**Product: mobile workshop crane with vacuum lifter for train windows**

**Who needs it, and why**
- Railway maintenance centres change heavy carriage windows. Today four people lift them by hand, or a forklift holds them badly.
- One operator should fetch a pane, aim it and press it into its opening under the carriage roof, watching from beside the glass.

**The work**
- Panes up to 190 kg, 1.8 to 2.4 m long and 0.7 to 1.3 m high, set with the long side level.
- Panes are collected upright from racks or flat from trestles. They must turn a quarter turn in their own plane.
- Pane centre 1.6 to 3.0 m above the floor, with the glass at least 0.6 m ahead of the chassis.
- Full load can be aimed 10° to either side without moving the chassis.
- Adapting to another pane size needs no tools.

**Safety**
- Vacuum holding to EN 13155: twice the load indoors. Occasional building-site use with 95 kg, where half the vacuum system alone must hold twice the load.
- Loss of power must not drop the pane, and must sound an alarm.
- The operator must not be able to tip the machine by moving the load.

**Getting about**
- Concrete floors with falls up to 2°; at least 3.5 km/h when empty.
- Passes gates 1.8 m wide and 3.0 m high with everything on board.
- Parked length at most 3.4 m. Body, without the lifting gear, at most 0.95 m wide, so that people can pass.
- At most 1,800 kg, for the pit covers.
- Battery powered: eight windows on a charge, recharged overnight from a 230 V socket.

**Business**
- 20 a year.
- Build cost at most €38,000.
- The centres' own fitters maintain it, so wearing parts should be standard items.

---

**What the windows demand**

A 190 kg pane weighs 1.86 kN. Held upright, it hangs on friction alone. With a friction coefficient of 0.5 and a factor of 2, the cups must press with 2 × 1.86 / 0.5 = 7.5 kN. The hardest cases are this grip, the pane far ahead of the wheels, and the load swung to one side.

**1. A powered arm, since a hook can't push**

A frame on a rope can't enter an opening under a roof edge or press glass into its seal. I use a boom with a hydraulic arm, a tilting wrist and a rotating frame. The boom telescopes by 800 mm. A fixed boom of the full 2,215 mm would park 0.58 m further forward, at 3.6 m overall, over the limit.

**2. Ballast where outriggers would be in the way**

At 0.6 m ahead of the bumper, the glass is 1.28 m ahead of the front axle. Front outriggers reaching toward it would stand against the train. Twelve 50 mm steel plates lie low in the cabinet instead: 0.143 m² × 0.05 m × 7,850 kg/m³ = 56 kg each, 675 kg in all. About the front axle they give 5.6 kN m, against the pane's 2.4 kN m. Arm, boom and frame use part of the rest.

A moment limiter allows 11.5 kN m about the slew axis, the boom's own weight included, within 10° of straight ahead. Beyond that it allows less. Two screw-down feet with sensors widen the range.

**3. Three wheels, steered by hand**

Two twin-tyred wheels carry the front; one wheel at the rear drives and steers. Powered steering would add a motor, a gearbox and a controller. The cost aim decides for a tiller and a crowned tyre, which turns more easily at a standstill. At the tipping limit straight ahead, each front wheel carries 1,770 kg × 9.81 / 2 = 8.7 kN, shared by two 6205 bearings. Aimed 10° aside, one wheel carries 11.5 × sin 10° / 0.535 = 3.7 kN more: 6.2 kN a bearing, against a static rating of 7.8 kN.

**4. Four cups in two circuits**

At 60 kPa below atmosphere, four cups need a diameter of 199 mm for a dry, centred pane; two cups would need 281 mm. A pane 0.2 m off centre puts 64% of its weight on one pair of cups, 1.395 m from the other. That pair must hold 2 × 0.64 × 1.86 = 2.4 kN, but 200 mm cups would grip with only 1.88 kN. I use standard 250 mm cups with 1.56 times the area: a pair grips with 5.89 kN × 0.5 = 2.9 kN. Each circuit has its own pump, check valve and tank, and serves two diagonal cups. One circuit alone holds 3.2 times a 95 kg pane, or 1.6 times the full one.

The tanks are 50 × 100 mm tubes that also serve as the frame's cross-members. The cup carriers slide on two bars and lock with hand levers. Each bar is 0.66 m long and stays behind even a 0.7 m pane when the frame is turned. A 1.5 m bar would stand out above and below it, about 0.1 m behind the glass, where a deep roof edge could meet it. The short lower bar also saves 3.6 kg, more than the 2 kg that the larger cups add.

Each cup floats 12 mm on springs. Its two 16 mm pins run in stock bronze bushes, one at each end of a 60 mm bore. Pushed at its rim, 125 mm out, the cup slides as long as friction stays below 60 / (2 × 125) = 0.24; oil-filled bronze has about half of that.

**5. A boom that the load moment sizes**

The outer boom is 120 × 80 × 5 mm S355 tube with a section modulus of 60 cm³. Even the whole 11.5 kN m gives 191 MPa, a factor of 1.9 to yield. The inner boom is 100 × 60 × 6 mm, with about 43 cm³, and runs on ten acetal pads. The whole moment would give it 267 MPa, a factor of 1.3. It carries only the part beyond the mouth; that part, and fatigue at the welds of both tubes, must be worked out before release. Shims take up the tolerance of the tubes and later the wear.

**6. What each axis needs and gets**

Oil pressure is 18 MPa. Loads that include the crane's own parts are estimates.

| Axis | Needs | Has at its weakest |
|---|---|---|
| Travel, 2° slope, 2% rolling drag | 953 N × 0.135 m = 129 N m | 230 N m |
| Slew, 2° slope | 11.5 × sin 2° = 0.40 kN m | 1.5 kN m |
| Luff, pin 20 mm behind the slew axis | 11.5 + 4.6 kN × 0.02 m = 11.6 kN m | 56 kN × 0.213 m = 11.9 kN m |
| Telescope, boom at 60° | about 3.4 kN plus pad friction | 22 kN outward, 13.5 kN inward |
| Arm, level | about 3.8 kN m | 4.7 kN m |
| Tilt | about 1.1 kN m | 1.45 kN m |
| Rotation, pane 0.2 m off centre | 0.37 kN m | 0.6 kN m |

Counterbalance valves hold the cylinders. Slew and rotation use enclosed worm drives that lock themselves, so neither needs a brake.

**7. Parking the frame on the machine**

A leg under the frame stands in an acetal socket on the bumper, so the arm doesn't swing on the way. A 6 MPa relief limits the luff cylinder's pull. That pull gives 4.0 kN m, and boom and pane about 6.1 kN m; over 1.57 m the socket sees 6.4 kN.

**8. Hoses and cables across six moving joints**

- Two sleeved bundles leave the roof through grommets, one to the luff cylinder and one to the boom's tail.
- Steel pipes run along the outer boom. An energy chain takes six thin hoses and a cable to the tip.
- Valves for arm, tilt and rotation sit in a guard under the boom's mouth, so only one pressure and one return line have to come that far.
- The vacuum supply bypasses key and stop buttons. A standby battery sounds the alarm if it fails.

**How it is made, at 20 a year**

- Plates: laser or plasma cut S355, mostly 10 mm, welded to sawn tube. No shape needs a casting or a press tool of its own, which serves the cost aim.
- Seats for the slewing drives: milled after their own weldment is welded, so that its distortion is cut away. Pedestal and spine are then welded to column and frame, so their seats must be measured again. Paired pin holes are reamed or bored in line after welding.
- Ballast: plasma-cut S235, which is cheap and dense enough for the room.
- Cabinet: laser-cut and bent DC01, painted.
- Pins: turned and ground 42CrMo4, each held by a keeper on two flats.
- Cup carriers: milled 6061 aluminium, to keep weight off the arm's end.
- Pads and socket: machined acetal.
- Bought: cylinders, worm drives, drive wheel, power pack, valves, batteries, cups and their guide bushes, vacuum pumps and limiter.

**Order of assembly**

1. Weld, machine and paint the weldments.
2. Fit front wheels, feet, steering collar and drive wheel.
3. Bolt in ballast and tray before anything overhangs.
4. Add power pack, wired shelf and batteries; close the cabinet; fit the tiller.
5. Bolt on slewing drive and head; pin on the boom and luff cylinder.
6. Slide in the inner boom; add pads, telescope cylinder, valves and chain.
7. Pin on arm and wrist, then the bumper; bolt on the vacuum frame.
8. Lay the hoses, bleed, and load-test.

For service, a side door opens at the oil filler and a roof hatch over fuses and hand overrides. The main boom, arm and wrist pivots have grease nipples.

**Check against the brief**

- 190 kg indoors, 95 kg on site: met by calculation on dry glass. At a friction of 0.5 the cups hold 5.89 / 1.86 = 3.2 times a centred 190 kg pane, and 2.9 / (0.64 × 1.86) = 2.4 times one that is 0.2 m off centre; one circuit alone does the same for 95 kg. To be tested, above all on wet glass. Wet glass can halve the friction, too much even for these cups, so it must be wiped dry before it is gripped.
- Pane sizes: met; the cups need at least 1.65 × 0.55 m of glass. Carriers move and the parking leg comes off without tools.
- Height and reach: met by geometry. The glass can be 0.84 m ahead at 1.6 m height and 1.18 m ahead at 3.0 m. At 0.6 m, even all 4.6 kN of boom and pane at the glass would make 4.6 × 2.21 = 10.2 kN m, within the limiter's 11.5.
- Aim 10° either side: allowed on the wheels; stability to be tested.
- Quarter turn and upright to flat: met, with ±95° of rotation and 120° of tilt.
- Gate: met, 0.85 m wide and 2.67 m high, or 1.30 m and about 2.75 m with the largest pane on the cups.
- Parked length: met, 3.05 m. Body width: met, 0.85 m over the hand pump.
- Mass: 1,580 kg estimated, or 1,770 kg with a full pane; to be weighed.
- Speed: met, 4.0 km/h with the frame parked; otherwise the limiter holds it to 0.3 m/s. 2° falls: met for drive torque.
- Eight windows a charge: to be tested. 24 V × 120 Ah = 2.9 kWh, of which lead-acid should give only about 80%, or 0.29 kWh a window; what a window uses has to be worked out. Charging 120 Ah at 20 A takes at least six hours, which fits a night.
- Power loss: tanks and check valves hold the vacuum, and the standby battery sounds the alarm; holding time to be tested.
- No tipping: the limiter blocks moves beyond its chart; to be tested.
- One operator beside the glass: a cabled pendant drives the lifting gear and the vacuum; the reach of its cable is to be tested.
- Standard wearing parts: partly met. Bearings, bronze bushes, seals and cups are standard; the boom's pads are machined to size. Free sliding of the cups in their stock bushes is to be tested.
- Cost: not costed; parts and labour must be priced against the €38,000. Hand steering, stock tube and flat-cut plate serve it.

**Trade-offs I accept**

- A full pane can't be swung square to the side at parking reach: the limit there is 4.0 kN m with both feet down, and the pane with the boom makes about 6.1 kN m.
- With the frame turned, the parking leg can stick out past the pane's edge. It comes off by hand with two star-grip screws. Each takes 13 turns, so one that works loose shows before it lets go.
- The short bars hold the cups at most 0.54 m apart across the pane; how far the tallest panes then sag when flat has to be tested.

**Open points**

- Will the buyer accept boom pads cut from acetal bar as spares?
- Luff has only 3% in hand at its shortest lever, with the boom at 60°, before friction and line losses. The real moment there must be worked out; if it comes near 11.6 kN m, the cylinder needs a larger bore.

design.py (build123d, millimetres) builds the pieces and their assembly, and ends with product, the parts list, where each made piece names the folder of its shop programs. Its other words: bodies: what moves as one, the first standing still; joins: how the copies of a body hold; joints: a tree, each at 0 in the pose drawn; stops: copies that meet at the end of a range; loops: pins that close a linkage; couples: gears, screws, belts and cables; rolls: how it runs on the floor; springs: their two ends; cables: drawn only; order: each copy with the way it comes from, and how far; show: about six seconds of the product at work; along: threaded on before the wire is fixed; carries: the load of its use; yearly: how many are made in a year; spec: the ratings, loads, sizes and flows of such a product; drives: what moves each axis; tools: tool points with their payload. Part 1 of 6:

FILE: design.py
"""Three-wheel battery mini crane with a hydraulic arm and a four-cup vacuum frame."""

import math
from collections import namedtuple

from build123d import *


# The machine faces -y. Side outlines are (forward, up); "out" is the distance from its middle plane.
PLATE, THICK_PLATE, HEAVY_PLATE, THIN_PLATE = 10, 12, 20, 5
PRESS = 0.02  # on the diameter, in bearing seats and plugs
SLIP = 0.4  # a cut hole over the boss or tube that is welded into it
VENT = 6  # in every closed tube
EDGE_BREAK = 0.3  # brushed onto the cut edges of the large plates, sheets and tubes that a hand meets
PITCH = {3: 0.5, 4: 0.7, 5: 0.8, 6: 1, 8: 1.25, 10: 1.5, 12: 1.75, 16: 2, 20: 2.5}
CLEAR = {3: 3.4, 4: 4.5, 5: 5.5, 6: 6.6, 8: 9, 10: 11, 12: 13.5, 16: 18, 20: 22}
RIVET_NUT = {4: (6, 10), 5: (7, 12), 6: (9, 14)}  # hole and length
WASHER, LARGE_WASHER, SLEW_WASHER = (6.4, 12, 1.6), (6.4, 18, 1.6), (13, 24, 2.5)  # ISO 7089 M6, ISO 7093 M6, ISO 7089 M12
G14, G18 = 13.2, 9.7  # G1/4 and G1/8 pipe threads, ISO 228
DOWEL = 10, 24  # ISO 2338; one clocks each ring of a slewing drive
PILOT, PILOT_PLAY, PILOT_WIDTH = 3, 0.1, 46  # the ring-shaped recess that is milled after welding to seat and centre a slewing ring
FIXTURE_PCD = 110  # four holes by which a wide seat is screwed down on the mill
PROBE_THREAD, PROBE_PITCH, PROBE_LENGTH, PROBE_GAP = 12, 1, 50, 2  # inductive sensor M12 x 1, IEC 60947-5-2
PITCH |= {G14: 1.337, G18: 0.907}

# Pins and their keepers
MAIN_PIN, ARM_PIN, SMALL_PIN, PIN_PLAY = 30, 25, 20, 0.05
Keeper = namedtuple("Keeper", "radius tip reach thick screw depth anchor tongue flats washer")
KEEPER = Keeper(24, 10, 42, 6, 10, 21, 8, 24, 17, (10.5, 30, 2.5))  # ISO 7093 washer
SMALL_KEEPER = Keeper(16, 8, 28, 4, 8, 17, 6, 19, 13, (8.4, 24, 2))
TONGUE_PLAY, TONGUE_SHORT = 0.4, 0.5
MAIN_BOSS, ARM_BOSS = 55, 45
Bush = namedtuple("Bush", "bore d length flange lip")
MAIN_BUSH, ARM_BUSH = Bush(30, 38, 30, 46, 4), Bush(25, 32, 20, 39, 3.5)

# Chassis; tubes are (width, height, wall)
HALF = 375
RAIL, RAIL_Z, RAIL_FRONT = (50, 100, 5), 150, 445
CROSS_Y = -420, -125
BEARER, BEARER_Y = (50, 100, 8), (235, 405)  # under the column
DECK_Z, DECK_FRONT, DECK_TOP = 200, 115, 210
STEER_Y, TAIL_R, TAPER, WELL_D = 660, 250, 30, 440  # the tapered, rounded tail
SKIRT_T, SKIRT_INSET = 5, 5
FOOT_D, FOOT_Y, FOOT_LIFT = 50, 350, 45
FOOT_THREAD, FOOT_NUT, FOOT_STUD, FOOT_HEXAGON = 20, 30, 100, (30, 13)
FOOT_SENSED = 3  # the stud's end leaves its sensor when the foot is this near the floor
FOOT_LEAD_X, FOOT_LEAD_Z, CABLE_BUSH = 40, 880, (20, 14, 26, 2)  # the sensors' leads rise inside the column; hole, bore, flange and lip of their bushes
AXLE, WHEEL_D, WHEEL_WIDTH, TYRE_WIDTH, RIM_D = (612, 140), 280, 200, 88, 200
WHEEL_BEARING, BEARING_RACE, SPACER = (25, 52, 15), (33.6, 34.2), (32, 26)  # 6205
CHEEK_IN, HOOD_WIDTH, HOOD_BEND = 150, 215, 10
HOOD_PATH = ((778, 247), (715, 310), (530, 310), (445, 225), (445, 100))
CHEEK = ((680, 100, 30), (750, 165, 30), (786, 250, 15), (718, 317, 20), (527, 317, 20), (RAIL_FRONT, 235))
CHEEK_TAIL = ((410, 195, 10), (410, 100, 5))
TREAD, TREAD_AT, TREAD_T = (210, 170), 622, 2
TREAD_BUMP, TREAD_PITCH, TREAD_COUNT, TREAD_SCREW = (20, 3, 1.2), 27, (7, 6), (94, 74)

# Bumper
BUMPER_PINS = ((350, 230, 70), (415, 230, 100))  # forward, up, the way of the keeper
BUMPER_LUG, BUMPER_LUG_OUT = ((445, 200), (445, 265, 10), (415, 315, 10), (365, 315, 10), (315, 255, 10), (315, 200, 10)), 60
LUG_HEEL = (370, 105, 5), (395, 105), (395, 200)  # runs down the cross member's rear face
LUG_BRIDGE, LUG_BRIDGE_AT = 40, (370, 295)
BEAM, BEAM_REAR, BEAM_OUT, BEAM_Z = (30, 60, 5), 315, 44.5, 230
BEAM_HOLES = ARM_PIN, ARM_PIN + 0.5  # the second takes up the error in the pins' distance
BAND_HALF, BAND_REAR, BAND_FRONT, BAND_R, BAND_Z = 400, 845, 1290, 265, (115, 245)
BAND_CREST = ((125, 245), (90, 290), (40, 290), (40, 260))
STRUT, STRUT_Z, STRUT_AT, STRUT_MITRE = (30, 30, 2), 220, 870, 25
SOCKET, SOCKET_AT, SOCKET_POCKET, SOCKET_SCREW = (116, 114, 25), 1227, (72, 10), (BEAM_OUT, 45)

# Column and slewing drive
SLEW_Y = 320
COLUMN, COLUMN_TOP, COLUMN_HOLE = (180, 180, 8), 1197, 80
PEDESTAL, FLANGE_Z, FLANGE_D, SLEW_SEAT_T = (140, 140, 8), 1378, 290, 25
SLEW_HORN = 262, 35  # reach and width of the two stops that the head plates meet
SENSOR, SENSOR_AT, SENSOR_WAYS, SENSOR_SCREWS = (60, 32, 30), 208, (160, 20), ((18, 0), (-18, 0))  # each faces the edge of a head plate at one end of the range
ENCODER = 58, 36
Drive = namedtuple("Drive", "d base_d pilot base height top bore race gear neck worm worm_z casing side motor")
SLEW = Drive(340, 300, 276, 40, 125, 135, 80, 190, 290, 280, 50, 76, 120, 1, (90, 190))
SLEW_BOLTS, SLEW_BASE_PCD, SLEW_RING_PCD = 8, 250, 240
SLEW_RATIO, SLEW_RANGE = 62, 93  # to the horns; the limit switches open 3 degrees before them

# Steering and drive wheel
DRIVE_D, DRIVE_WIDTH, DRIVE_TOP, DRIVE_PCD, DRIVE_FLANGE = 270, 90, 305, 150, 190
DRIVE_HUB, DRIVE_RIM, DRIVE_MOTOR, DRIVE_CROWN = 150, 220, (164, 118), 150
STEER_WEB, STEER_WEB_OUT = ((-260, 330, 10), (-260, 485, 10), (-720, 485, 10), (-720, 360, 5), (-650, 360, 2), (-650, 330, 2)), 90
STEER_PLATE_Z, STEER_PLATE_REAR = (380, 460), 735
COLLAR_D, COLLAR_Z, COLLAR_LENGTH, COLLAR_BORE = 110, 335, 160, 80
COLLAR_FLANGE, COLLAR_PCD, KEY_HOLE = (170, 18), 146, 18  # the flange bears up against the lower plate; its bolts are reached through the upper
TAPER_BEARING, TAPER_CUP, BEARING_Z = (50, 90, 21.75), 17, (350, 490)  # 30210
SHAFT_SHOULDER, SHAFT_THREAD, SHAFT_PITCH, SHAFT_RELIEF, SHAFT_END, SHAFT_LENGTH = 65, 45, 1.5, 3.15, 39.7, 280
STOP_D, STOP_AT, STOP_LENGTH, STEER_RANGE = 20, 95, 50, 90
STEER_TUBE, STEER_TUBE_Z, STEER_BOLT_Z = (50, 5), (510, 1080), (530, 565, 1040)
GUIDE, GUIDE_SCREW = 100, 36

# Tiller
HUB_D, HUB_Z, HUB_HEIGHT, HUB_FLAT, HUB_FLAT_HEIGHT, HUB_BORE, HUB_CHAMFER = 100, 1025, 85, 34, 63, 50.3, 5
TILLER, TILLER_Z, TILLER_RUN, TILLER_R, TILLER_RISE, TILLER_END = (40, 3), 1082, 347, 120, 30, 130
TILLER_PIN_Y, TILLER_RANGE, KNUCKLE, KNUCKLE_REAR, KNUCKLE_PLAY = 72, 55, 50, 75, 0.5  # the pivot on which it is lifted
TILLER_STOP, TILLER_SENSED, TILLER_KEEPER_WAY = 25, 68, 120  # the sensor sees the knuckle from 6 to 49 degrees
TILLER_SOCKET, TILLER_SCREW = 50, 25
TILLER_HEAD_ROWS = ((-TILLER_SOCKET, 60, 60), (0, 60, 60), (45, 140, 85), (170, 150, 80), (215, 110, 55))

# Cabinet
SHEET, TOP_T, SHEET_BEND, CABINET_TOP, SEAM_Y = 2, 3, 2, 1007, 411
POST, POST_Y, REAR_POST_Y, POST_SCREW, PANEL_SCREW_Z = (12, 60), (45, SEAM_Y), 896, 15, (260, 610, 960)
VENT_SLOT, VENT_WAY, VENT_Y, VENT_Z = (70, 9), 25, (190, 290), range(860, 961, 20)
HOSE_HOLES, HOSE_HOLE = ((-10, 140), (-150, 260), (160, 250)), 76  # to the luff cylinder, the boom and the slewing drive
LUFF_LINES, BOOM_LINES = ((10, 0, 17), (10, 180, 17), (15, 90, 5)), ((17, 0, 14), (17, 72, 14), (17, 144, 12), (17, 216, 14), (17, 288, 14), (0, 0, 7), (27, 36, 5))  # radius, way and diameter in their grommets
SLEW_LINES, LINE_PLAY = ((12, 0, 12), (12, 180, 12), (27, 60, 5), (27, 110, 5)), 0.5
HATCH = (-255, 30, 8), (95, 30, 8), (95, 82, 8), (-70, 82, 8), (-70, 150, 8), (-255, 150, 8)  # over the hand overrides and the fuses
HATCH_LID, HATCH_SCREWS = ((-267, 6, 8), (107, 6, 8), (107, 94, 8), (-58, 94, 8), (-58, 175, 8), (-267, 175, 8)), ((-200, 18), (40, 18), (-160, 162))
DOOR, DOOR_AT, DOOR_LAP = (260, 185), (228, 652), 24  # in the far side, at the oil filler
TILLER_LEAD_AT, LEAD_HOLE = (90, 760), 16
KEY_BOX, KEY_AT = (60, 90, 35), (-320, 935)
SOCKET_BOX, SOCKET_BOX_AT = (56, 140, 45), (338, 900)
INLET_BOX, INLET_AT, INLET_CAP_AT = (66, 220, 36), (335, 445), (19, 20)
HAND_PUMP_BOX, HAND_PUMP_AT, HAND_PUMP_LEVER = (50, 50, 6), (120, 680), (24, 70, 30)
STOP_BOX, STOP_BOX_AT = (70, 70, 50), (150, 540)
GLAND = 22, 19, 6  # the sleeve by which the leads of a box pass the sheet
EAR, EAR_T = 8, 3  # from a box's end to the screw in its fixing ear, and the ear's thickness
PENDANT, PENDANT_AT, PENDANT_BUTTONS = (70, 300, 55), (-305, 215), 7
PENDANT_R, PENDANT_SEAM, PENDANT_BAND, PENDANT_BAND_AT = (14, 10), (18, 1.5), (14, 3), 34  # the joint between its base and lid; the rubber band round its waist
RELEASE_GUARD, PENDANT_ENABLE, PENDANT_DIAL = (20, 26, 10), -110, 60  # a collar round the release button; its second button and the speed dial on the far side

# Inside the cabinet
BALLAST_T, BALLAST_LAYERS, BAY, BAY_FRONT, BAY_REAR, NOTCH = 50, 6, 355, 6, 500, (105, 225)
TRAY_NOTCH = 96
TIE_RODS, TIE_LENGTH = ((300, 310), (260, 90)), 370
TRAY_Z, TRAY_REAR = DECK_TOP + BALLAST_LAYERS * BALLAST_T, 585
BATTERY, BATTERY_AT, BATTERY_POLE = (172, 345, 240), (196, 372), (55, 140)
STRAP_WIDTH, STRAP_T, STRAP_FOOT, BATTERY_PLAY, BATTERY_STOP = 40, 3, 34, 0.5, (10, 90, 10)
STRAP_CATCH, STRAP_HOLD = (64, 16), BATTERY[1] / 2 + 22  # the front foot slides under a catch, the rear one is screwed
PACK_AT, PACK_AXIS, PACK_FEET, MOUNT = (-15, 120), 90, ((-70, -80), (0, -80), (-70, 80), (0, 80)), (30, 30)
LEDGE, LEDGE_Y, SHELF_Z, SHELF_SCREW = (30, 30, 5), (15, 441), 790, (344, 120)
SHELF_HALF, SHELF_SLOT, SHELF_SLOT_AT, SHELF_LEAD, SHELF_LEAD_AT = 358, (130, 44), (-20, 185), (70, 40), (-285, 165)
Unit = namedtuple("Unit", "size at holes screw")
VALVE_BANK = Unit((220, 100, 70), (-10, 80), ((-120, -35), (120, 35), (-120, 35), (120, -35)), 5)
REGULATOR, REGULATOR_AT = (36, 50), (70, 35)  # the solenoid of the proportional flow regulator, on the rear of the bank
CONTROLLER = Unit((130, 170, 60), (-225, 320), ((-50, -95), (50, 95), (-50, 95), (50, -95)), 5)
CHARGER = Unit((130, 170, 75), (225, 320), CONTROLLER.holes, 5)
CONTACTOR = Unit((56, 56, 70), (-290, 65), ((0, -38), (0, 38)), 5)
FUSE = Unit((36, 80, 36), (-215, 85), ((0, -50), (0, 50)), 5)
RELAY = Unit((24, 80, 95), (-165, 85), FUSE.holes, 5)
LIMITER = Unit((120, 44, 60), (250, 190), ((-70, 0), (70, 0)), 5)
SHELF_UNITS = VALVE_BANK, CONTROLLER, CHARGER, CONTACTOR, FUSE, RELAY, LIMITER
EARTH_AT, EARTH_TAG = (-315, 330), (10, 22, 1)
BOARD, BOARD_AT, BOARD_HOLE, STANDOFF = (170, 100, 1.6), (235, 100), (80, 45), 12
CHANNELS, CHANNEL_PITCH, FIRST_CHANNEL, PLUG_ROW = 14, 10.5, -62, 34  # pack, two for slew, luff and telescope, tool supply, two for arm, tilt and rotation
SUPPLY_PLUG, PENDANT_PLUG, SENSOR_PLUG = -74, 22, -50

# Head on the slewing drive: (forward of the slew axis, above the floor)
TURRET_Z, TURRET_D, TURRET_EAR, TURRET_GAP = FLANGE_Z + SLEW_SEAT_T + SLEW.top - 2 * PILOT, 350, (98, 335, 14), 205
HEAD_OUT, HEAD_REAR, HEAD_TOP, HEAD_LOBE, HEAD_CURVE = 70, -65, 1897, (238, 1255), (-110, 1410, 510)
HEAD_WEBS, HEAD_WEB_HEIGHT = (-45, 160), 185
BOOM_PIVOT, LUFF_FOOT, HOSE_PEG = (-20, 1850), (295, 1312), (-15, 1690)
PEG_D, PEG_DISC, PEG_DISC_T, PEG_LENGTH = 16, 40, 5, 75

# Boom: (along it from its pin, square to it)
BOOM_ANGLE, LUFF_RANGE = 22, (-30, 38)  # from 8 under the level, where the cylinder is closed, to 60 over it
OUTER, OUTER_SPAN, BOOM_AXIS = (80, 120, 5), (-560, 1138), 100  # telescoping tube, its inner seam scarfed
INNER, INNER_SPAN, TELESCOPE_OUT = (60, 100, 6), (-170, 1610), 170
LUFF_HEAD, LUG_TOP, LUG_SPAN = (335, 5), 85, (-110, 440)
MOUTH, PAD_T, PAD_WIDTH, PAD_LENGTH, PAD_FLANGE, PAD_SCREW, PAD_HOLE = (110, 150), 3.2, 40, 100, (6, 21), (11, 10), 8
SHIM = 1.5  # under every pad: chosen from 0.5 to 2.5 to suit the tubes, for 0.3 of play a side, and made thicker as the pads wear
PLUG_D, PLUG_SPIGOT, PLUG_PRESS, PLUG_AT = 36, 25, 0.08, (-145, -105, -65)  # three on top, which carry the load, and one on each other side
DOUBLER = ((885, 10, 5), (1138, 10), (1138, 155), (1000, 155, 5), (1000, 70, 10), (885, 70, 5))
GUARD_T, GUARD_PATH, GUARD_TOP, GUARD_SCREWS = 4, ((875, -111), (1115, -111), (1148, -78), (1148, 15)), 40, ((905, 24), (1115, 24))
GUARD_WINDOW, GUARD_WINDOW_AT = (170, 80), (1020, -45)
TOOL_VALVES, TOOL_VALVES_AT, TOOL_VALVE_SCREWS = (160, 70, 90), 1020, ((-65, -22), (65, 22), (-65, 22), (65, -22))
REST_D, REST_LENGTH, REST_AT, REST_THREAD, BUFFER_LENGTH = 40, 90, 903, 24, 65
TELE_FOOT, TELE_HEAD, TELE_UP, TELE_OUT, TELE_LUG_GAP = 120, 1470, 112, 80, 26
SADDLE, SADDLE_DEPTH, SADDLE_AT, SADDLE_SCREW = (30, 86), (30, 32), 1030, 33
PIPE, PIPE_OUT, PIPE_GAP, PIPE_STAGGER, PIPE_CLAMP = (12, 1.5), 60, 15, 50, (28, 52, 30)  # the lower pipe of a pair lies further forward, so that a spanner gets round each union
LOW_PIPES, LOW_PIPE_SPAN, LOW_CLAMPS = 61, (-490, 750), (-390, -170, 490, 700)
HIGH_PIPES, HIGH_PIPE_SPAN, HIGH_CLAMPS = 131, (-490, -110), (-390, -170)
TAIL_BOX, TAIL_BOX_AT = (150, 130, 90), -460
REEL = Unit((80, 80, 44), (700, 100), ((-48, 0), (48, 0)), 5)  # the draw-wire length sensor on the far side
WIRE_OUT, WIRE_POST = 62, 25
CHAIN, CHAIN_PITCH, CHAIN_WALL, CHAIN_PIN, CHAIN_LINKS = (84, 34), 40, 3, 12, (9, 6, 22)  # links in the lower run, the bend and the upper run
CHAIN_SHOE = 60, 60, 5
CHAIN_ROOM, CHAIN_DIVIDER, CHAIN_LINES = 14, -25, (-31, *range(-19, 32, 10))  # too low for two lines to cross; the cable lies beyond a divider from the six hoses
CHAIN_FIXED, CHAIN_FLEX, CHAIN_BRACKET, CHAIN_SCREWS = 920, 32, 45, ((32, 18), (32, -18))

# Boom tip
TIP, TIP_EYE, TIP_EYE_HOLE, ARM_HEAD = (1585, 5), (1590, 198, 35), 22, (1425, 0)
TIP_TAIL, NOSE_HEIGHT, ARM_LUG_OUT, ARM_LUG_SPAN = (1430, 62, 148), 125, 16, (1365, 1490)
COUPLER, COUPLER_AT, COUPLER_SCREW, COUPLER_PITCH = (88, 56, 66), (1585, 118), 36, 24
DUST_CAP, DUST_CAP_AT = (34, 24, 78), (-122, -80, 112)

# Arm: (forward of the tip pin, above it)
ARM_OUT, ARM_RANGE, ARM_BACK, ARM_FRONT, ARM_STRAIGHT = 44, (-20, 100), -272, -160, (-680, -372)
ARM_FOOT, TILT_PIVOT, TILT_FOOT = (-195, -620), (-125, -878), (-428, -585)
ARM_KEEPER_WAYS, BACK_INSET, TILT_LUG_OUT, TILT_LUG_ROOT, TILT_LUG_R = (238, 90, 120), 4, 32, (-590, -480), 26
STRIKER, STRIKER_AT = (100, 50, 4), 75  # lies across the tilt lugs, and meets the rest buffer when the telescope is in
INCLINOMETER, INCLINOMETER_SCREW, ARM_SENSED, WRIST_SENSED = (48, 30, 20), 17, -640, (78, -45)  # on the backs of arm and wrist

# Wrist and vacuum frame: (forward of the tilt pin, above it)
LEAN, TILT_RANGE, ROTATE_RANGE = 2, (-110, 10), 95
TILT_HEAD, WRIST_LUG_OUT, WRIST_LUG_ROOT, WRIST_AT, WRIST_D, WRIST_PCD = (14, -99), 13, (-120, 85), 65, 260, 210
ROTATOR = Drive(280, 280, 240, 18, 80, 88, 50, 100, 200, 180, 36, 42, 118, -1, (74, 110))
ROTATOR_RATIO, ADAPTOR_D, ADAPTOR_BOLT, ADAPTOR_DOWEL, ROTATOR_SEAT_T = 60, 196, (55, 45), 65, 15
NOSE, ROTATE_STOP_AT = (134, 30), 120  # a nose on the adaptor meets two screw heads in the rotator's drum
SPINE, TANK, TANK_LENGTH, TANK_UP, CAP_T = (50, 50, 4), (50, 100, 4), 592, (-412, 577), 4
TANK_PORT, GAUGE_PORT = 250, 232
PORT_D, PORT_HEIGHT, PORT_HOLE, PORT_STUD = 25, 14, 10, 12
STACK_COIL, STACK_TEE, CHECK_VALVE = (110, 44), 166, 52
STANDPIPE, STACK_UNION = (12, 14), 20  # the stack goes straight into a union on its tank, and needn't turn
HUB_PLATE, HUB_PLATE_R, HUB_SLOT, HUB_SLOT_OUT = (200, 230), 55, (36, 140), 55
MAST, MAST_SPAN, MAST_PAD = (60, 60, 4.5), (-760, 712), (44, 80)
LEG, LEG_SPAN, LEG_SCREWS = (50, 50, 3), (-1282, -530), (-560, -640)
LEG_SPACER, LEG_SPACER_PLAY, LEG_THREAD = 16, 0.2, 15  # keeps each screw from crushing the tubes, and holds its thread
STAR_SCREW, STAR_HUB, STAR_GRIP = (10, 60), (18, 13), (50, 19)  # by which the leg comes off without tools
BAR, BAR_UP, BAR_LENGTH, BAR_CAP = (50, 50, 3), (-715, 680), (660, 660), 60  # short enough to stay behind a 0.7 m pane
BAR_SEAT, BAR_SLEEVE = ((90, -40, 5), (90, 28, 5), (30, 115, 5)), 180  # both keep neighbouring cups apart
PUMP_PLATE, PUMP_PLATE_NECK = (195, 290, 580), (40, 215)
PUMP_COVER, PUMP_COVER_UP, COVER_T, COVER_POST = (380, 225, 80), 412, 1.5, 168
PUMP = Unit((120, 64, 66), (100, 350), ((-68, 0), (68, 0)), 4)
FILTER = Unit((60, 40, 44), (120, 460), ((-38, 0), (38, 0)), 4)
VACUUM_CONTROL = Unit((120, 70, 40), (0, 465), ((-68, 0), (68, 0)), 4)
CONTROL_LEAD, CONTROL_LEAD_OUT = 26, 42
GUSSET = ((150, -410, 8), (150, -305, 8), (60, -305), (25, -190, 5))
SIGNAL_BOX, SIGNAL_AT, SIGNAL_SCREW = (110, 52, 45), (-92, -334), 38
BEACON, BEACON_NECK, BEACON_PITCH = (38, 55), (22, 12), 1.5  # its neck is screwed into the box

# Cup carriers: across, up, forward
CARRIER, CHANNEL, CARRIER_COVER, CARRIER_SCREW, CARRIER_THREAD = (120, 120, 60), 50.8, 8, (45, 46), 15
GIB, GIB_TONGUE = (70, 50, 8), 20  # between the lever's stud and the bar; its tongue is captive in the cover
CUP_OUT = (240, 240)  # as set on the lower and the upper bar
LEVER_OUT, LEVER_STUD, LEVER_WAYS = 24, 40, (-70, -20, -90, -130)
GUIDE_PIN, GUIDE_PLAY, GUIDE_PRESS, GUIDE_HEAD, GUIDE_UP, GUIDE_THREAD, FLOAT = 16, 0.15, 0.06, (20, 8), 44, 20, 12
GUIDE_BUSH = 20, 20  # outside and length; one at each end of the bore, so that a cup that is met askew still slides
SPRING_D, SPRING_WIRE, SPRING_POCKET, SPRING_OUT = 18, 2, (19, 25), 26
STEM_D, STEM_LENGTH, STEM_BORE, STEM_PORT, STEM_SCREW = 65, 56, 9, 28, 14
STEM_DEPTH, STEM_PASSAGE, STEM_COUNTERSINK = 34, 5, 18
STEM_SEAL, STEM_GROOVE = (54, 2.5), (3, 2)  # an O-ring round the passage and the cup's screws
CUP_D, CUP_HEIGHT, CUP_DISC, CUP_PCD = 250, 27, (226, 8), 44
RIB_GAPS, RIB_GAP = 8, 6  # through the ribs, so that the port reaches the whole cup

# Hydraulic cylinders, 180 bar; closed and barrel are measured from the foot pin
Ram = namedtuple("Ram", "bore rod tube stroke closed barrel pin eye foot")
LUFF_RAM = Ram(63, 35, 75, 355, 490, 455, MAIN_PIN, 35, 35)
TELE_RAM = Ram(40, 25, 50, 800, TELE_HEAD - TELE_FOOT - TELESCOPE_OUT, 945, SMALL_PIN, 25, 25)
ARM_RAM = Ram(70, 35, 80, 290, 508, 440, ARM_PIN, 31, 31)
TILT_RAM = Ram(50, 25, 60, 175, 336, 290, SMALL_PIN, 25, 63)  # its stroke ends before the frame meets the arm
RAM_BASE, RAM_PISTON, RAM_NECK, HOLDING_VALVE, NIPPLE = 15, 25, 8, (56, 40, 44), 22

EX, EY, EZ = Vector(1, 0, 0), Vector(0, 1, 0), Vector(0, 0, 1)
LOW = (Align.CENTER, Align.CENTER, Align.MIN)
FLIP = Rot(180, 0, 0)


def aim(origin, z, x=None):
    """A place whose z axis points along z."""
    return Location(Plane(origin, x_dir=x, z_dir=z))


def polar(radius, angle, about=(0, 0)):
    return about[0] + radius * math.cos(math.radians(angle)), about[1] + radius * math.sin(math.radians(angle))


def circle_of(count, diameter, start=0):
    return [polar(diameter / 2, start + 360 * k / count) for k in range(count)]


def four(x, y):
    return [(x, y), (-x, y), (-x, -y), (x, -y)]


def symmetric(*points):
    """The right half of an outline, followed by its left half."""
    return [*points, *((-x, *rest) for x, *rest in reversed(points))]


def arcs_and_lines(turns):
    """The face inside turns (start, middle, end), which straight lines connect."""
    with BuildSketch() as face:
        with BuildLine():
            for before, (start, middle, end) in zip(turns[-1:] + turns, turns):
                if (start - before[2]).length > 1e-6:
                    Line(before[2], start)
                if (end - start).length > 1e-6:
                    ThreePointArc(start, middle, end)
        make_face()
    return face.sketch


def corners(*points):
    """The face inside points (x, y) or (x, y, corner radius)."""
    spots, turns = [Vector(*p[:2]) for p in points], []
    for k, (point, here) in enumerate(zip(points, spots)):
        back, on = (spots[k - 1] - here).normalized(), (spots[(k + 1) % len(spots)] - here).normalized()
        radius, half = point[2] if len(point) > 2 else 0, math.radians(back.get_angle(on)) / 2
        leg, rise = radius / math.tan(half), radius / math.sin(half) - radius
        turns.append((here + back * leg, here + (back + on).normalized() * rise, here + on * leg) if radius else (here,) * 3)
    return arcs_and_lines(turns)


def lobes(*circles):
    """The face inside a belt laid anticlockwise round circles (x, y, radius); a negative radius is a hollow."""
    normals = [math.degrees(math.atan2(b[1] - a[1], b[0] - a[0]) - math.acos((a[2] - b[2]) / math.dist(a[:2], b[:2]))) for a, b in zip(circles, circles[1:] + circles[:1])]
    turns = []
    for k, (x, y, radius) in enumerate(circles):
        wrap = (normals[k] - normals[k - 1]) % 360 - (360 if radius < 0 else 0)
        turns.append(tuple(Vector(*polar(radius, normals[k - 1] + wrap * part, (x, y))) for part in (0, 0.5, 1)))
    return arcs_and_lines(turns)


def folded(thick, *points):
    """The section of a sheet that lies left of the path (x, y, inner bend radius)."""
    spots = [Vector(*p[:2]) for p in points]
    lefts = [EZ.cross(b - a).normalized() for a, b in zip(spots, spots[1:])]
    near, far = [], []
    for point, here, a, b in zip(points, spots, lefts[:1] + lefts, lefts + lefts[-1:]):
        there, turn = here + (a + b) * (thick / (1 + a.dot(b))), a.cross(b).Z
        near.append((here.X, here.Y, point[2] + thick * (turn > 0) if len(point) > 2 else 0))
        far.append((there.X, there.Y, point[2] + thick * (turn < 0) if len(point) > 2 else 0))
    return corners(*near, *reversed(far))


def bends(path, radius):
    return [path[0], *((*p, radius) for p in path[1:-1]), path[-1]]


def tube_corner(wall):
    return 1.5 * wall


def tube_section(width, height, wall):
    with BuildSketch() as section:
        RectangleRounded(width, height, tube_corner(wall))
        RectangleRounded(width - 2 * wall, height - 2 * wall, tube_corner(wall) - wall, mode=Mode.SUBTRACT)
    return section.sketch


def half_section(*points):
    """(radius, z) points of a round piece."""
    with BuildSketch(Plane.XZ) as half:
        Polygon(*points, align=None)
    return half.sketch


def hexagon(across, at=Plane.XY):
    with BuildSketch(at) as section:
        RegularPolygon(across / 2, 6, major_radius=False)
    return section.sketch


def drill(d, places, depth=None):
    with Locations(*places):
        Hole(d / 2, depth)


def core(thread):
    return round(thread - PITCH[thread], 1)


def blind(d, depth):
    """The room of a drilled hole under z = 0, with the drill's point."""
    with BuildPart() as room:
        revolve(half_section((0, 0), (d / 2, 0), (d / 2, -depth), (0, -depth - d / 2 / math.tan(math.radians(59)))), Axis.Z)
    return room.part


def tap(thread, places, depth):
    """Blind tapped holes, drilled three pitches deeper."""
    drill(thread, places, depth)
    room = blind(core(thread), depth + 3 * PITCH[thread])
    with Locations(*places):
        add(room, mode=Mode.SUBTRACT)


def rod(d, length, *places, mode=Mode.ADD):
    with Locations(*places):
        Cylinder(d / 2, length, align=LOW, mode=mode)


def block(size, *places, mode=Mode.ADD):
    with Locations(*places):
        Box(*size, align=LOW, mode=mode)


def break_edges(piece, thick, size):
    """Chamfers both sides of a plate or sheet along all its cut faces; size 0 leaves it as it comes from the cutting table."""
    through = piece.edges().filter_by(GeomType.LINE).filter_by(lambda edge: math.isclose(edge.length, thick, abs_tol=1e-4))
    cut_faces = piece.faces().filter_by(lambda face: any(edge in through for edge in face.edges()))
    if size:
        chamfer([edge for edge in cut_faces.edges() if edge not in through], size)


def break_ends(tube):
    """Chamfers both ends of a sawn tube, inside and out."""
    chamfer(tube.faces().filter_by(Plane.XY).edges(), EDGE_BREAK)


def rounded_block(size, radius, at=Plane.XY):
    with BuildPart() as body:
        with BuildSketch(at):
            RectangleRounded(*size[:2], radius)
        extrude(amount=size[2])
    return body.part


# Each link's own place: x forward, y up, z toward the machine's right
SIDE = aim((0, 0, 0), -EX, -EY)
HEAD = SIDE * Pos(-SLEW_Y, 0)
BOOM = HEAD * Pos(*BOOM_PIVOT) * Rot(0, 0, BOOM_ANGLE)
ARM = BOOM * Pos(*TIP) * Rot(0, 0, -BOOM_ANGLE)
WRIST = ARM * Pos(*TILT_PIVOT) * Rot(0, 0, -LEAN)

# Sizes that follow from the others
TAPER_Y = STEER_Y + (TAIL_R - HALF * math.cos(math.radians(TAPER))) / math.sin(math.radians(TAPER))
TAIL_APEX = STEER_Y + TAIL_R / math.sin(math.radians(TAPER))
POST_X = HALF - SHEET - POST[0] / 2
CHEEK_OUT = CHEEK_IN + PLATE + HOOD_WIDTH
WHEEL_OUT = CHEEK_OUT - HOOD_WIDTH / 2
STRUT_ROOT = BEAM_OUT + BEAM[0] / 2
BAND_CENTRE = BAND_HALF - THIN_PLATE - BAND_R, BAND_FRONT - THIN_PLATE - BAND_R
STRUT_TIP = polar(BAND_R - 0.6, STRUT_MITRE, BAND_CENTRE)
BOOM_SIDE, BOOM_TOP, INNER_SIDE = OUTER[0] / 2, BOOM_AXIS + OUTER[1] / 2, INNER[0] / 2
CHAIN_LIFT, SHOE_TOP = CHAIN[1] / 2 + 1, BOOM_AXIS + INNER[1] / 2 + CHAIN_SHOE[1]
FOOT_SENSOR_Z = DECK_Z - RAIL[1] - FOOT_NUT + FOOT_STUD - FOOT_LIFT + FOOT_SENSED
TURRET_TOP = TURRET_Z + SLEW_SEAT_T
FOOT_PROBE, TILLER_PROBE = (RAIL[0] - FOOT_THREAD) / 2 - PROBE_GAP, PLATE + KNUCKLE_PLAY - PROBE_GAP
TILLER_FORK, TILLER_SENSOR_AT = KNUCKLE / 2 + KNUCKLE_PLAY, polar(TILLER_SENSED, TILLER_RANGE / 2)
ROTATOR_AT = WRIST_AT + ROTATOR_SEAT_T - PILOT
ADAPTOR_AT = ROTATOR_AT + ROTATOR.top - PILOT
SPINE_AT = ADAPTOR_AT + ROTATOR_SEAT_T + SPINE[0] / 2
MAST_AT = SPINE_AT + SPINE[0] / 2 + PLATE + MAST[0] / 2
BAR_AT = MAST_AT + MAST[0] / 2 + THIN_PLATE + BAR[0] / 2
CHANNEL_WIDTH = CHANNEL + GIB[2]
LEG_SPACER_LENGTH = MAST[1] - 2 * MAST[2] - LEG_SPACER_PLAY
CUP_PLATE_AT = CARRIER[2] + FLOAT
GUIDE_LENGTH = CUP_PLATE_AT + PLATE
GIB_AT = BAR[1] - CHANNEL_WIDTH / 2


# ---------------------------------------------------------------- pins, bosses and bushes
def tongue(keeper, play=0):
    """The two flats by which a keeper stops its pin from turning."""
    with BuildSketch() as section:
        Circle((keeper.tongue + play) / 2)
        Rectangle(2 * keeper.tongue, keeper.flats + play, mode=Mode.INTERSECT)
    return section.sketch


def pin(d, length, keeper):
    with BuildPart() as piece:
        rod(d - PIN_PLAY, length, FLIP)
        chamfer(piece.edges().group_by(Axis.Z)[0], 1)
        extrude(tongue(keeper), keeper.thick - TONGUE_SHORT)
        tap(keeper.screw, [(0, 0, keeper.thick - TONGUE_SHORT)], keeper.depth)
    return piece.part


def keeper_plate(size):
    with BuildPart() as piece:
        extrude(lobes((0, 0, size.radius), (size.reach, 0, size.tip)), size.thick)
        extrude(tongue(size, TONGUE_PLAY), size.thick, mode=Mode.SUBTRACT)
        drill(CLEAR[size.anchor], [(size.reach, 0)])
    return piece.part


def boss(d, bore, length, edge=0.5):
    with BuildPart() as piece:
        Cylinder(d / 2, length, align=LOW)
        Hole(bore / 2)
        chamfer(piece.edges().filter_by(GeomType.CIRCLE), edge)
    return piece.part


def bush_tube(d, bush, length):
    with BuildPart() as piece:
        add(boss(d, bush.d, length))
        drill(6, [aim((d / 2, 0, length / 2), EX)], d / 2)  # for the grease nipple
    return piece.part


def make_flanged_bush(size):
    with BuildPart() as piece:
        Cylinder(size.flange / 2, size.lip, align=LOW)
        rod(size.d + 2 * PRESS, size.length - size.lip, FLIP)  # s6
        Hole(size.bore / 2)
    return piece.part


def pin_hole(d, at, way, keeper):
    """The hole for a pin or its boss, and the tapped hole for its keeper."""
    drill(d, [at])
    drill(keeper.anchor, [polar(keeper.reach, way, at)])


def ring_seat(pilot):
    """The room of a slewing ring's seat, under z = 0."""
    with BuildPart() as room:
        rod(pilot + PILOT_PLAY, PILOT, FLIP)
        Hole(pilot / 2 - PILOT_WIDTH)
    return room.part


def fixture_holes():
    return circle_of(4, FIXTURE_PCD, 45)


def strip(length, width, thick):
    with BuildPart() as piece:
        Box(length, width, thick, align=LOW)
    return piece.part


def make_keeper():
    return keeper_plate(KEEPER)


def make_small_keeper():
    return keeper_plate(SMALL_KEEPER)


def make_axle():
    return pin(ARM_PIN, HOOD_WIDTH + 2 * PLATE, KEEPER)


def make_bumper_pin():
    return pin(ARM_PIN, 2 * (BUMPER_LUG_OUT + PLATE), KEEPER)


def make_head_pin():
    return pin(MAIN_PIN, 2 * (HEAD_OUT + PLATE), KEEPER)


def make_luff_pin():
    return pin(MAIN_PIN, 2 * (BOOM_SIDE + PLATE), KEEPER)


def make_arm_pin():
    return pin(ARM_PIN, 2 * (ARM_OUT + PLATE), KEEPER)


def make_arm_rod_pin():
    return pin(ARM_PIN, 2 * (ARM_LUG_OUT + PLATE), KEEPER)


def make_eye_pin():
    return pin(SMALL_PIN, TELE_LUG_GAP + 2 * PLATE, SMALL_KEEPER)


def make_tilt_foot_pin():
    return pin(SMALL_PIN, 2 * (TILT_LUG_OUT + PLATE), SMALL_KEEPER)


def make_tiller_pin():
    return pin(SMALL_PIN, 2 * (TILLER_FORK + PLATE), SMALL_KEEPER)


def make_pivot_boss():
    return boss(MAIN_BOSS, MAIN_PIN, HEAD_OUT - BOOM_SIDE - MAIN_BUSH.lip - 0.5)


def make_foot_boss():
    return boss(MAIN_BOSS, MAIN_PIN, HEAD_OUT + PLATE - LUFF_RAM.foot / 2 - 0.5)


def make_luff_boss():
    return boss(MAIN_BOSS, MAIN_PIN, BOOM_SIDE + PLATE - LUFF_RAM.eye / 2 - 0.5)


def make_arm_boss():
    return boss(ARM_BOSS, ARM_PIN, ARM_OUT - ARM_RAM.foot / 2 - 0.5)


def make_boom_bush_tube():
    return bush_tube(MAIN_BOSS, MAIN_BUSH, 2 * (BOOM_SIDE + PLATE))


def make_tip_bush_tube():
    return bush_tube(ARM_BOSS, ARM_BUSH, 2 * (INNER_SIDE + PLATE))


# ---------------------------------------------------------------- chassis
def side_rail(side):
    """The foot's sensor is screwed into its inner wall."""
    with BuildPart() as rail:
        extrude(tube_section(*RAIL), RAIL_FRONT + TAPER_Y)
        break_ends(rail)
        drill(CLEAR[FOOT_THREAD], [aim((0, RAIL[1] / 2, RAIL_FRONT + FOOT_Y), EY)], 2 * RAIL[2])
        drill(PROBE_THREAD, [aim((side * RAIL[0] / 2, RAIL_Z - FOOT_SENSOR_Z, RAIL_FRONT + FOOT_Y), EX * side)], RAIL[2])
    return rail.part


def make_side_rail():
    return side_rail(1)


def make_far_rail():
    return side_rail(-1)


def cross_tube(width, height, wall):
    length = 2 * (HALF - RAIL[0])
    with BuildPart() as member:
        extrude(tube_section(width, height, wall), length)
        break_ends(member)
        drill(VENT, [aim((0, -height / 2, length / 2), -EY)], 2 * wall)
    return member.part


def make_cross_member():
    return cross_tube(*RAIL)


def make_column_bearer():
    return cross_tube(*BEARER)


def tie_rod_holes():
    return [(side * x, y) for side in (1, -1) for x, y in TIE_RODS]


def make_deck(edge=EDGE_BREAK):
    with BuildPart() as deck:
        extrude(corners((HALF, -DECK_FRONT), (HALF, TAPER_Y), (0, TAIL_APEX, TAIL_R), (-HALF, TAPER_Y), (-HALF, -DECK_FRONT)), PLATE)
        drill(WELL_D, [(0, STEER_Y)])
        break_edges(deck, PLATE, edge)
        drill(CABLE_BUSH[0], [(FOOT_LEAD_X, SLEW_Y)])
        drill(CLEAR[16], tie_rod_holes())
    return deck.part


def make_skirt(edge=EDGE_BREAK):
    radius, slope = TAIL_R - SKIRT_INSET, math.tan(math.radians(TAPER))
    apex, start = STEER_Y + radius / math.sin(math.radians(TAPER)), TAPER_Y + SKIRT_T
    with BuildPart() as skirt:
        extrude(folded(SKIRT_T, ((apex - start) * slope, start), (0, apex, radius - SKIRT_T), ((start - apex) * slope, start)), RAIL[1])
        break_edges(skirt, SKIRT_T, edge)
    return skirt.part


def threaded_boss(d, thread, length):
    with BuildPart() as piece:
        Cylinder(d / 2, length, align=LOW)
        chamfer(piece.edges().filter_by(GeomType.CIRCLE), 1)
        Hole(thread / 2)
    return piece.part


def make_foot_nut():
    return threaded_boss(FOOT_D, FOOT_THREAD, FOOT_NUT)


def make_outer_cheek(edge=EDGE_BREAK):
    with BuildPart() as cheek:
        extrude(corners(*CHEEK, *CHEEK_TAIL), PLATE)
        break_edges(cheek, PLATE, edge)
        pin_hole(ARM_PIN, AXLE, 90, KEEPER)
    return cheek.part


def make_inner_cheek(edge=EDGE_BREAK):
    with BuildPart() as cheek:
        extrude(corners(*CHEEK, HOOD_PATH[-1]), PLATE)
        break_edges(cheek, PLATE, edge)
        drill(ARM_PIN, [AXLE])
    return cheek.part


def make_wheel_hood(edge=EDGE_BREAK):
    with BuildPart() as hood:
        extrude(folded(THIN_PLATE, *bends(HOOD_PATH, HOOD_BEND)), HOOD_WIDTH)
        break_edges(hood, THIN_PLATE, edge)
        drill(5, [aim((TREAD_AT + y, HOOD_PATH[1][1], HOOD_WIDTH / 2 + x), EY) for x, y in four(*TREAD_SCREW)], THIN_PLATE)
    return hood.part


def tread_bumps():
    """(x, y, angle) of the raised bars, less those at the screws."""
    across, along = TREAD_COUNT
    grid = [(i, j) for i in range(across) for j in range(along) if not (i in (0, across - 1) and j in (0, along - 1))]
    return [((i - (across - 1) / 2) * TREAD_PITCH, (j - (along - 1) / 2) * TREAD_PITCH, 45 if (i + j) % 2 else 135) for i, j in grid]


def make_tread_plate():
    length, width, height = TREAD_BUMP
    with BuildPart() as bump:
        with BuildSketch():
            SlotOverall(length + 2 * height, width + 2 * height)
        extrude(amount=height, taper=45)
    with BuildPart() as tread:
        Box(*TREAD, TREAD_T, align=LOW)
        for level, mode in ((TREAD_T, Mode.ADD), (0, Mode.SUBTRACT)):
            with Locations(*(Pos(x, y, level) * Rot(0, 0, angle) for x, y, angle in tread_bumps())):
                add(bump.part, mode=mode)
        drill(CLEAR[5], four(*TREAD_SCREW))
    return tread.part


def make_bearing_spacer():
    return make_ring(*SPACER[::-1], WHEEL_WIDTH - 2 * WHEEL_BEARING[2])


def make_wheel_spacer():
    return make_ring(*SPACER[::-1], (HOOD_WIDTH - WHEEL_WIDTH) / 2 - 0.5)


def make_bumper_lug():
    with BuildPart() as lug:
        extrude(corners(*BUMPER_LUG, *LUG_HEEL), PLATE)
        for forward, up, way in BUMPER_PINS:
            pin_hole(ARM_PIN, (forward, up), way, KEEPER)
    return lug.part


def make_lug_bridge():
    return strip(2 * BUMPER_LUG_OUT, LUG_BRIDGE, PLATE)


def make_column():
    with BuildPart() as column:
        extrude(tube_section(*COLUMN), COLUMN_TOP - DECK_TOP)
        drill(CABLE_BUSH[0], [aim((FOOT_LEAD_X, -COLUMN[1] / 2, FOOT_LEAD_Z - DECK_TOP), -EY)], 2 * COLUMN[2])
    return column.part


def make_column_cap():
    with BuildPart() as cap:
        add(rounded_block((*COLUMN[:2], HEAVY_PLATE), tube_corner(COLUMN[2])))
        Hole(COLUMN_HOLE / 2)
    return cap.part


def make_pedestal():
    with BuildPart() as pedestal:
        extrude(tube_section(*PEDESTAL), FLANGE_Z - COLUMN_TOP - HEAVY_PLATE)
    return pedestal.part


def slew_base_holes():
    return circle_of(SLEW_BOLTS, SLEW_BASE_PCD, 180 / SLEW_BOLTS)


def slew_ring_holes():
    return circle_of(SLEW_BOLTS, SLEW_RING_PCD, 180 / SLEW_BOLTS)


SLEW_BASE_DOWEL, SLEW_RING_DOWEL, WRIST_DOWEL = (SLEW_BASE_PCD / 2, 0), (SLEW_RING_PCD / 2, 0), polar(WRIST_PCD / 2, 30)


def make_pedestal_flange(edge=EDGE_BREAK):
    (reach, width), face = SLEW_HORN, HEAD_OUT + PLATE
    tab, half = SENSOR_AT + SENSOR[0] / 2, SENSOR[1] / 2 + 2
    with BuildPart() as flange:
        with BuildSketch() as outline:
            with Locations(Rot(0, 0, SLEW_RANGE - 90)):
                add(corners((0, face), (reach, face, 5), (reach, face + width, 10), (0, face + width)))
            with Locations(Rot(0, 0, min(SENSOR_WAYS))):
                add(corners((0, -half), (tab, -half, 10), (tab, 2 * half), (0, face)))
            fillet(outline.vertices().sort_by_distance(polar(tab, min(SENSOR_WAYS)))[1], 3)
            mirror(about=Plane.YZ)
            Circle(FLANGE_D / 2)
        extrude(amount=SLEW_SEAT_T)
        break_edges(flange, SLEW_SEAT_T, edge)
        add(Pos(0, 0, SLEW_SEAT_T) * ring_seat(SLEW.pilot), mode=Mode.SUBTRACT)
        drill(CLEAR[6], fixture_holes())
        Hole(COLUMN_HOLE / 2)
        drill(CLEAR[12], slew_base_holes())
        drill(DOWEL[0], [SLEW_BASE_DOWEL])
        tap(5, [Pos(*polar(SENSOR_AT + step, turn)) * FLIP for turn in SENSOR_WAYS for step, _ in SENSOR_SCREWS], 13)
    return flange.part


# ---------------------------------------------------------------- bumper
def make_bumper_beam():
    with BuildPart() as beam:
        extrude(tube_section(*BEAM), BAND_FRONT - THIN_PLATE - BEAM_REAR)
        for d, (forward, _, _) in zip(BEAM_HOLES, BUMPER_PINS):
            drill(d, [aim((BEAM[0] / 2, 0, forward - BEAM_REAR), EX)])
        drill(RIVET_NUT[6][0], [aim((0, BEAM[1] / 2, SOCKET_AT + side * SOCKET_SCREW[1] - BEAM_REAR), EY) for side in (1, -1)], 2 * BEAM[2])
    return beam.part


def make_bumper_band(edge=EDGE_BREAK):
    rim = symmetric((BAND_HALF, BAND_REAR), (BAND_HALF, BAND_FRONT, BAND_R))
    with BuildPart() as band:
        extrude(folded(THIN_PLATE, *rim), BAND_Z[1] - BAND_Z[0])
        with BuildSketch(Plane.XZ.offset(-BAND_FRONT)):
            Polygon(*((x, z - BAND_Z[0]) for x, z in symmetric(*BAND_CREST)), align=None)
        extrude(amount=THIN_PLATE, dir=-EY)
        break_edges(band, THIN_PLATE, edge)
    return band.part


def strut(length, mitre):
    with BuildPart() as piece:
        extrude(tube_section(*STRUT), length + STRUT[0])
        split(bisect_by=Plane((0, 0, length), z_dir=(-math.tan(math.radians(mitre)), 0, 1)), keep=Keep.BOTTOM)
        drill(VENT, [aim((STRUT[0] / 2, 0, length / 2), EX)], 2 * STRUT[2])
    return piece.part


def make_rear_strut():
    return strut(BAND_HALF - THIN_PLATE - STRUT_ROOT, 0)


def make_front_strut():
    return strut(STRUT_TIP[0] - STRUT_ROOT, STRUT_MITRE)


def make_socket():
    width, depth = SOCKET_POCKET
    with BuildPart() as socket:
        add(rounded_block(SOCKET, 10))
        add(rounded_block((width, width, depth), 10, Plane.XY.offset(SOCKET[2] - depth)), mode=Mode.SUBTRACT)
        drill(CLEAR[6], four(*SOCKET_SCREW))
    return socket.part


# ---------------------------------------------------------------- steering
def make_steering_web():
    with BuildPart() as web:
        extrude(corners(*STEER_WEB), PLATE)
    return web.part


def collar_bolts():
    return circle_of(4, COLLAR_PCD, 45)


def steering_plate(hole):
    front, rear = SLEW_Y + COLUMN[1] / 2 - STEER_Y, STEER_PLATE_REAR - STEER_Y
    with BuildPart() as plate:
        extrude(corners(*symmetric((STEER_WEB_OUT, front), (STEER_WEB_OUT, rear, 10))), PLATE)
        Hole((COLLAR_D + SLIP) / 2)
        drill(hole, collar_bolts())
    return plate.part


def make_steering_plate():
    return steering_plate(CLEAR[10])


def make_upper_steering_plate():
    return steering_plate(KEY_HOLE)


def collar_depths():
    """Depth of the lower and the upper bearing seat."""
    return BEARING_Z[0] + TAPER_BEARING[2] - COLLAR_Z, COLLAR_Z + COLLAR_LENGTH - BEARING_Z[1] + TAPER_BEARING[2]


def make_steering_collar():
    with BuildPart() as collar:
        Cylinder(COLLAR_D / 2, COLLAR_LENGTH, align=LOW)
        rod(*COLLAR_FLANGE, (0, 0, STEER_PLATE_Z[0] - COLLAR_FLANGE[1] - COLLAR_Z))
        Hole(COLLAR_BORE / 2)
        drill(10, collar_bolts())
        for z, depth in zip((0, COLLAR_LENGTH), collar_depths()):
            drill(TAPER_BEARING[1] - PRESS, [(0, 0, z)], depth)
        ends = collar.edges().filter_by(GeomType.CIRCLE).group_by(Axis.Z)
        chamfer(ends[0] + ends[-1], 1)
    return collar.part


def shaft_levels():
    """Heights of the shoulder, the thread's start and its end on the steering shaft."""
    return BEARING_Z[0] - DRIVE_TOP, BEARING_Z[1] - DRIVE_TOP - 1, BEARING_Z[1] - DRIVE_TOP + 16

def make_steering_shaft():
    shoulder, thread, end = shaft_levels()
    seat, collar, screw, tip = TAPER_BEARING[0] / 2, SHAFT_SHOULDER / 2, SHAFT_THREAD / 2, SHAFT_END / 2
    slide = seat - PIN_PLAY / 2  # the upper cone is set by the nut
    with BuildPart() as shaft:
        revolve(half_section((0, 0), (seat - 0.5, 0), (seat, 0.5), (seat, THICK_PLATE), (collar, THICK_PLATE), (collar, shoulder - 2), (collar - 1, shoulder),
                             (seat + PRESS / 2, shoulder), (seat + PRESS / 2, shoulder + TAPER_BEARING[2]), (slide, shoulder + TAPER_BEARING[2]), (slide, thread - 1), (slide - 1, thread),
                             (screw - 1.25, thread), (screw - 1.25, thread + SHAFT_RELIEF), (screw, thread + SHAFT_RELIEF), (screw, end - 1), (screw - 1, end), (tip, end), (tip, SHAFT_LENGTH - 1), (tip - 1, SHAFT_LENGTH), (0, SHAFT_LENGTH)), Axis.Z)
        drill(CLEAR[10], [aim((0, tip, z - DRIVE_TOP), EY) for z in STEER_BOLT_Z[:2]])
    return shaft.part


def make_steering_flange():
    with BuildPart() as flange:
        extrude(lobes((0, 0, DRIVE_FLANGE / 2), (0, STOP_AT, STOP_D + 3)), THICK_PLATE)
        Hole((TAPER_BEARING[0] + SLIP) / 2)
        drill(STOP_D + SLIP, [(0, STOP_AT)])
        drill(CLEAR[10], circle_of(4, DRIVE_PCD, 45))
    return flange.part


def make_steering_stop():
    with BuildPart() as stop:
        Cylinder(STOP_D / 2, STOP_LENGTH, align=LOW)
    return stop.part


def round_tube(d, wall, length):
    with BuildPart() as tube:
        Cylinder(d / 2, length, align=LOW)
        Hole(d / 2 - wall)
    return tube.part


def make_steering_column():
    with BuildPart() as column:
        add(round_tube(*STEER_TUBE, STEER_TUBE_Z[1] - STEER_TUBE_Z[0]))
        drill(CLEAR[10], [aim(out * STEER_TUBE[0] / 2 + EZ * (z - STEER_TUBE_Z[0]), out) for z, out in zip(STEER_BOLT_Z, (EY, EY, EX))])
    return column.part


def make_column_guide():
    with BuildPart() as guide:
        add(rounded_block((GUIDE, GUIDE, PLATE), 12))
        Hole(STEER_TUBE[0] / 2 + 0.3)
        drill(CLEAR[5], four(GUIDE_SCREW, GUIDE_SCREW))
    return guide.part


def make_tiller_hub():
    with BuildPart() as hub:
        Cylinder(HUB_D / 2, HUB_HEIGHT, align=LOW)
        chamfer(hub.edges().group_by(Axis.Z)[-1], HUB_CHAMFER)
        Hole(HUB_BORE / 2)
        block((HUB_D, HUB_D, HUB_FLAT_HEIGHT), (0, HUB_FLAT + HUB_D / 2, HUB_HEIGHT - HUB_FLAT_HEIGHT), mode=Mode.SUBTRACT)
        drill(CLEAR[10], [aim((HUB_D / 2, 0, STEER_BOLT_Z[2] - HUB_Z), EX)])
    return hub.part


def make_tiller_cheek():
    root, low, high = HUB_FLAT - TILLER_PIN_Y, -KNUCKLE / 2 - PLATE, HUB_Z + HUB_HEIGHT - TILLER_Z
    with BuildPart() as cheek:
        extrude(lobes((root, low, 0), (40, low + 10, 10), (*TILLER_SENSOR_AT, 16), (root, high, 0)), PLATE)
        pin_hole(SMALL_PIN, (0, 0), TILLER_KEEPER_WAY, SMALL_KEEPER)
        drill(PROBE_THREAD, [TILLER_SENSOR_AT])
    return cheek.part


def make_tiller_stop():
    """The knuckle lies on it when the tiller is down, and meets its front edge when the tiller is up."""
    return strip(2 * TILLER_FORK, TILLER_STOP, PLATE)


def make_tiller_knuckle():
    with BuildPart() as knuckle:
        block((KNUCKLE, KNUCKLE, KNUCKLE / 2 + KNUCKLE_REAR), (0, 0, -KNUCKLE / 2))
        drill(SMALL_PIN, [aim((KNUCKLE / 2, 0, 0), EX)])
    return knuckle.part


def tiller_end():
    """The end of the tiller's tube, seen from its root; z points along it."""
    return Pos(0, TILLER_RUN, TILLER_R) * Rot(TILLER_RISE, 0, 0) * aim((0, TILLER_END, -TILLER_R), EY, -EX)


def make_tiller():
    with BuildPart() as tiller:
        with BuildLine(Plane.YZ) as path:
            run = Line((0, 0), (TILLER_RUN, 0))
            bend = JernArc(run @ 1, run % 1, TILLER_R, TILLER_RISE)
            PolarLine(bend @ 1, TILLER_END, TILLER_RISE)
        with BuildSketch(Plane.XZ):
            Circle(TILLER[0] / 2)
            Circle(TILLER[0] / 2 - TILLER[1], mode=Mode.SUBTRACT)
        sweep(path=path.line)
        drill(CLEAR[8], [tiller_end() * aim((TILLER[0] / 2, 0, -TILLER_SCREW), EX)])
    return tiller.part
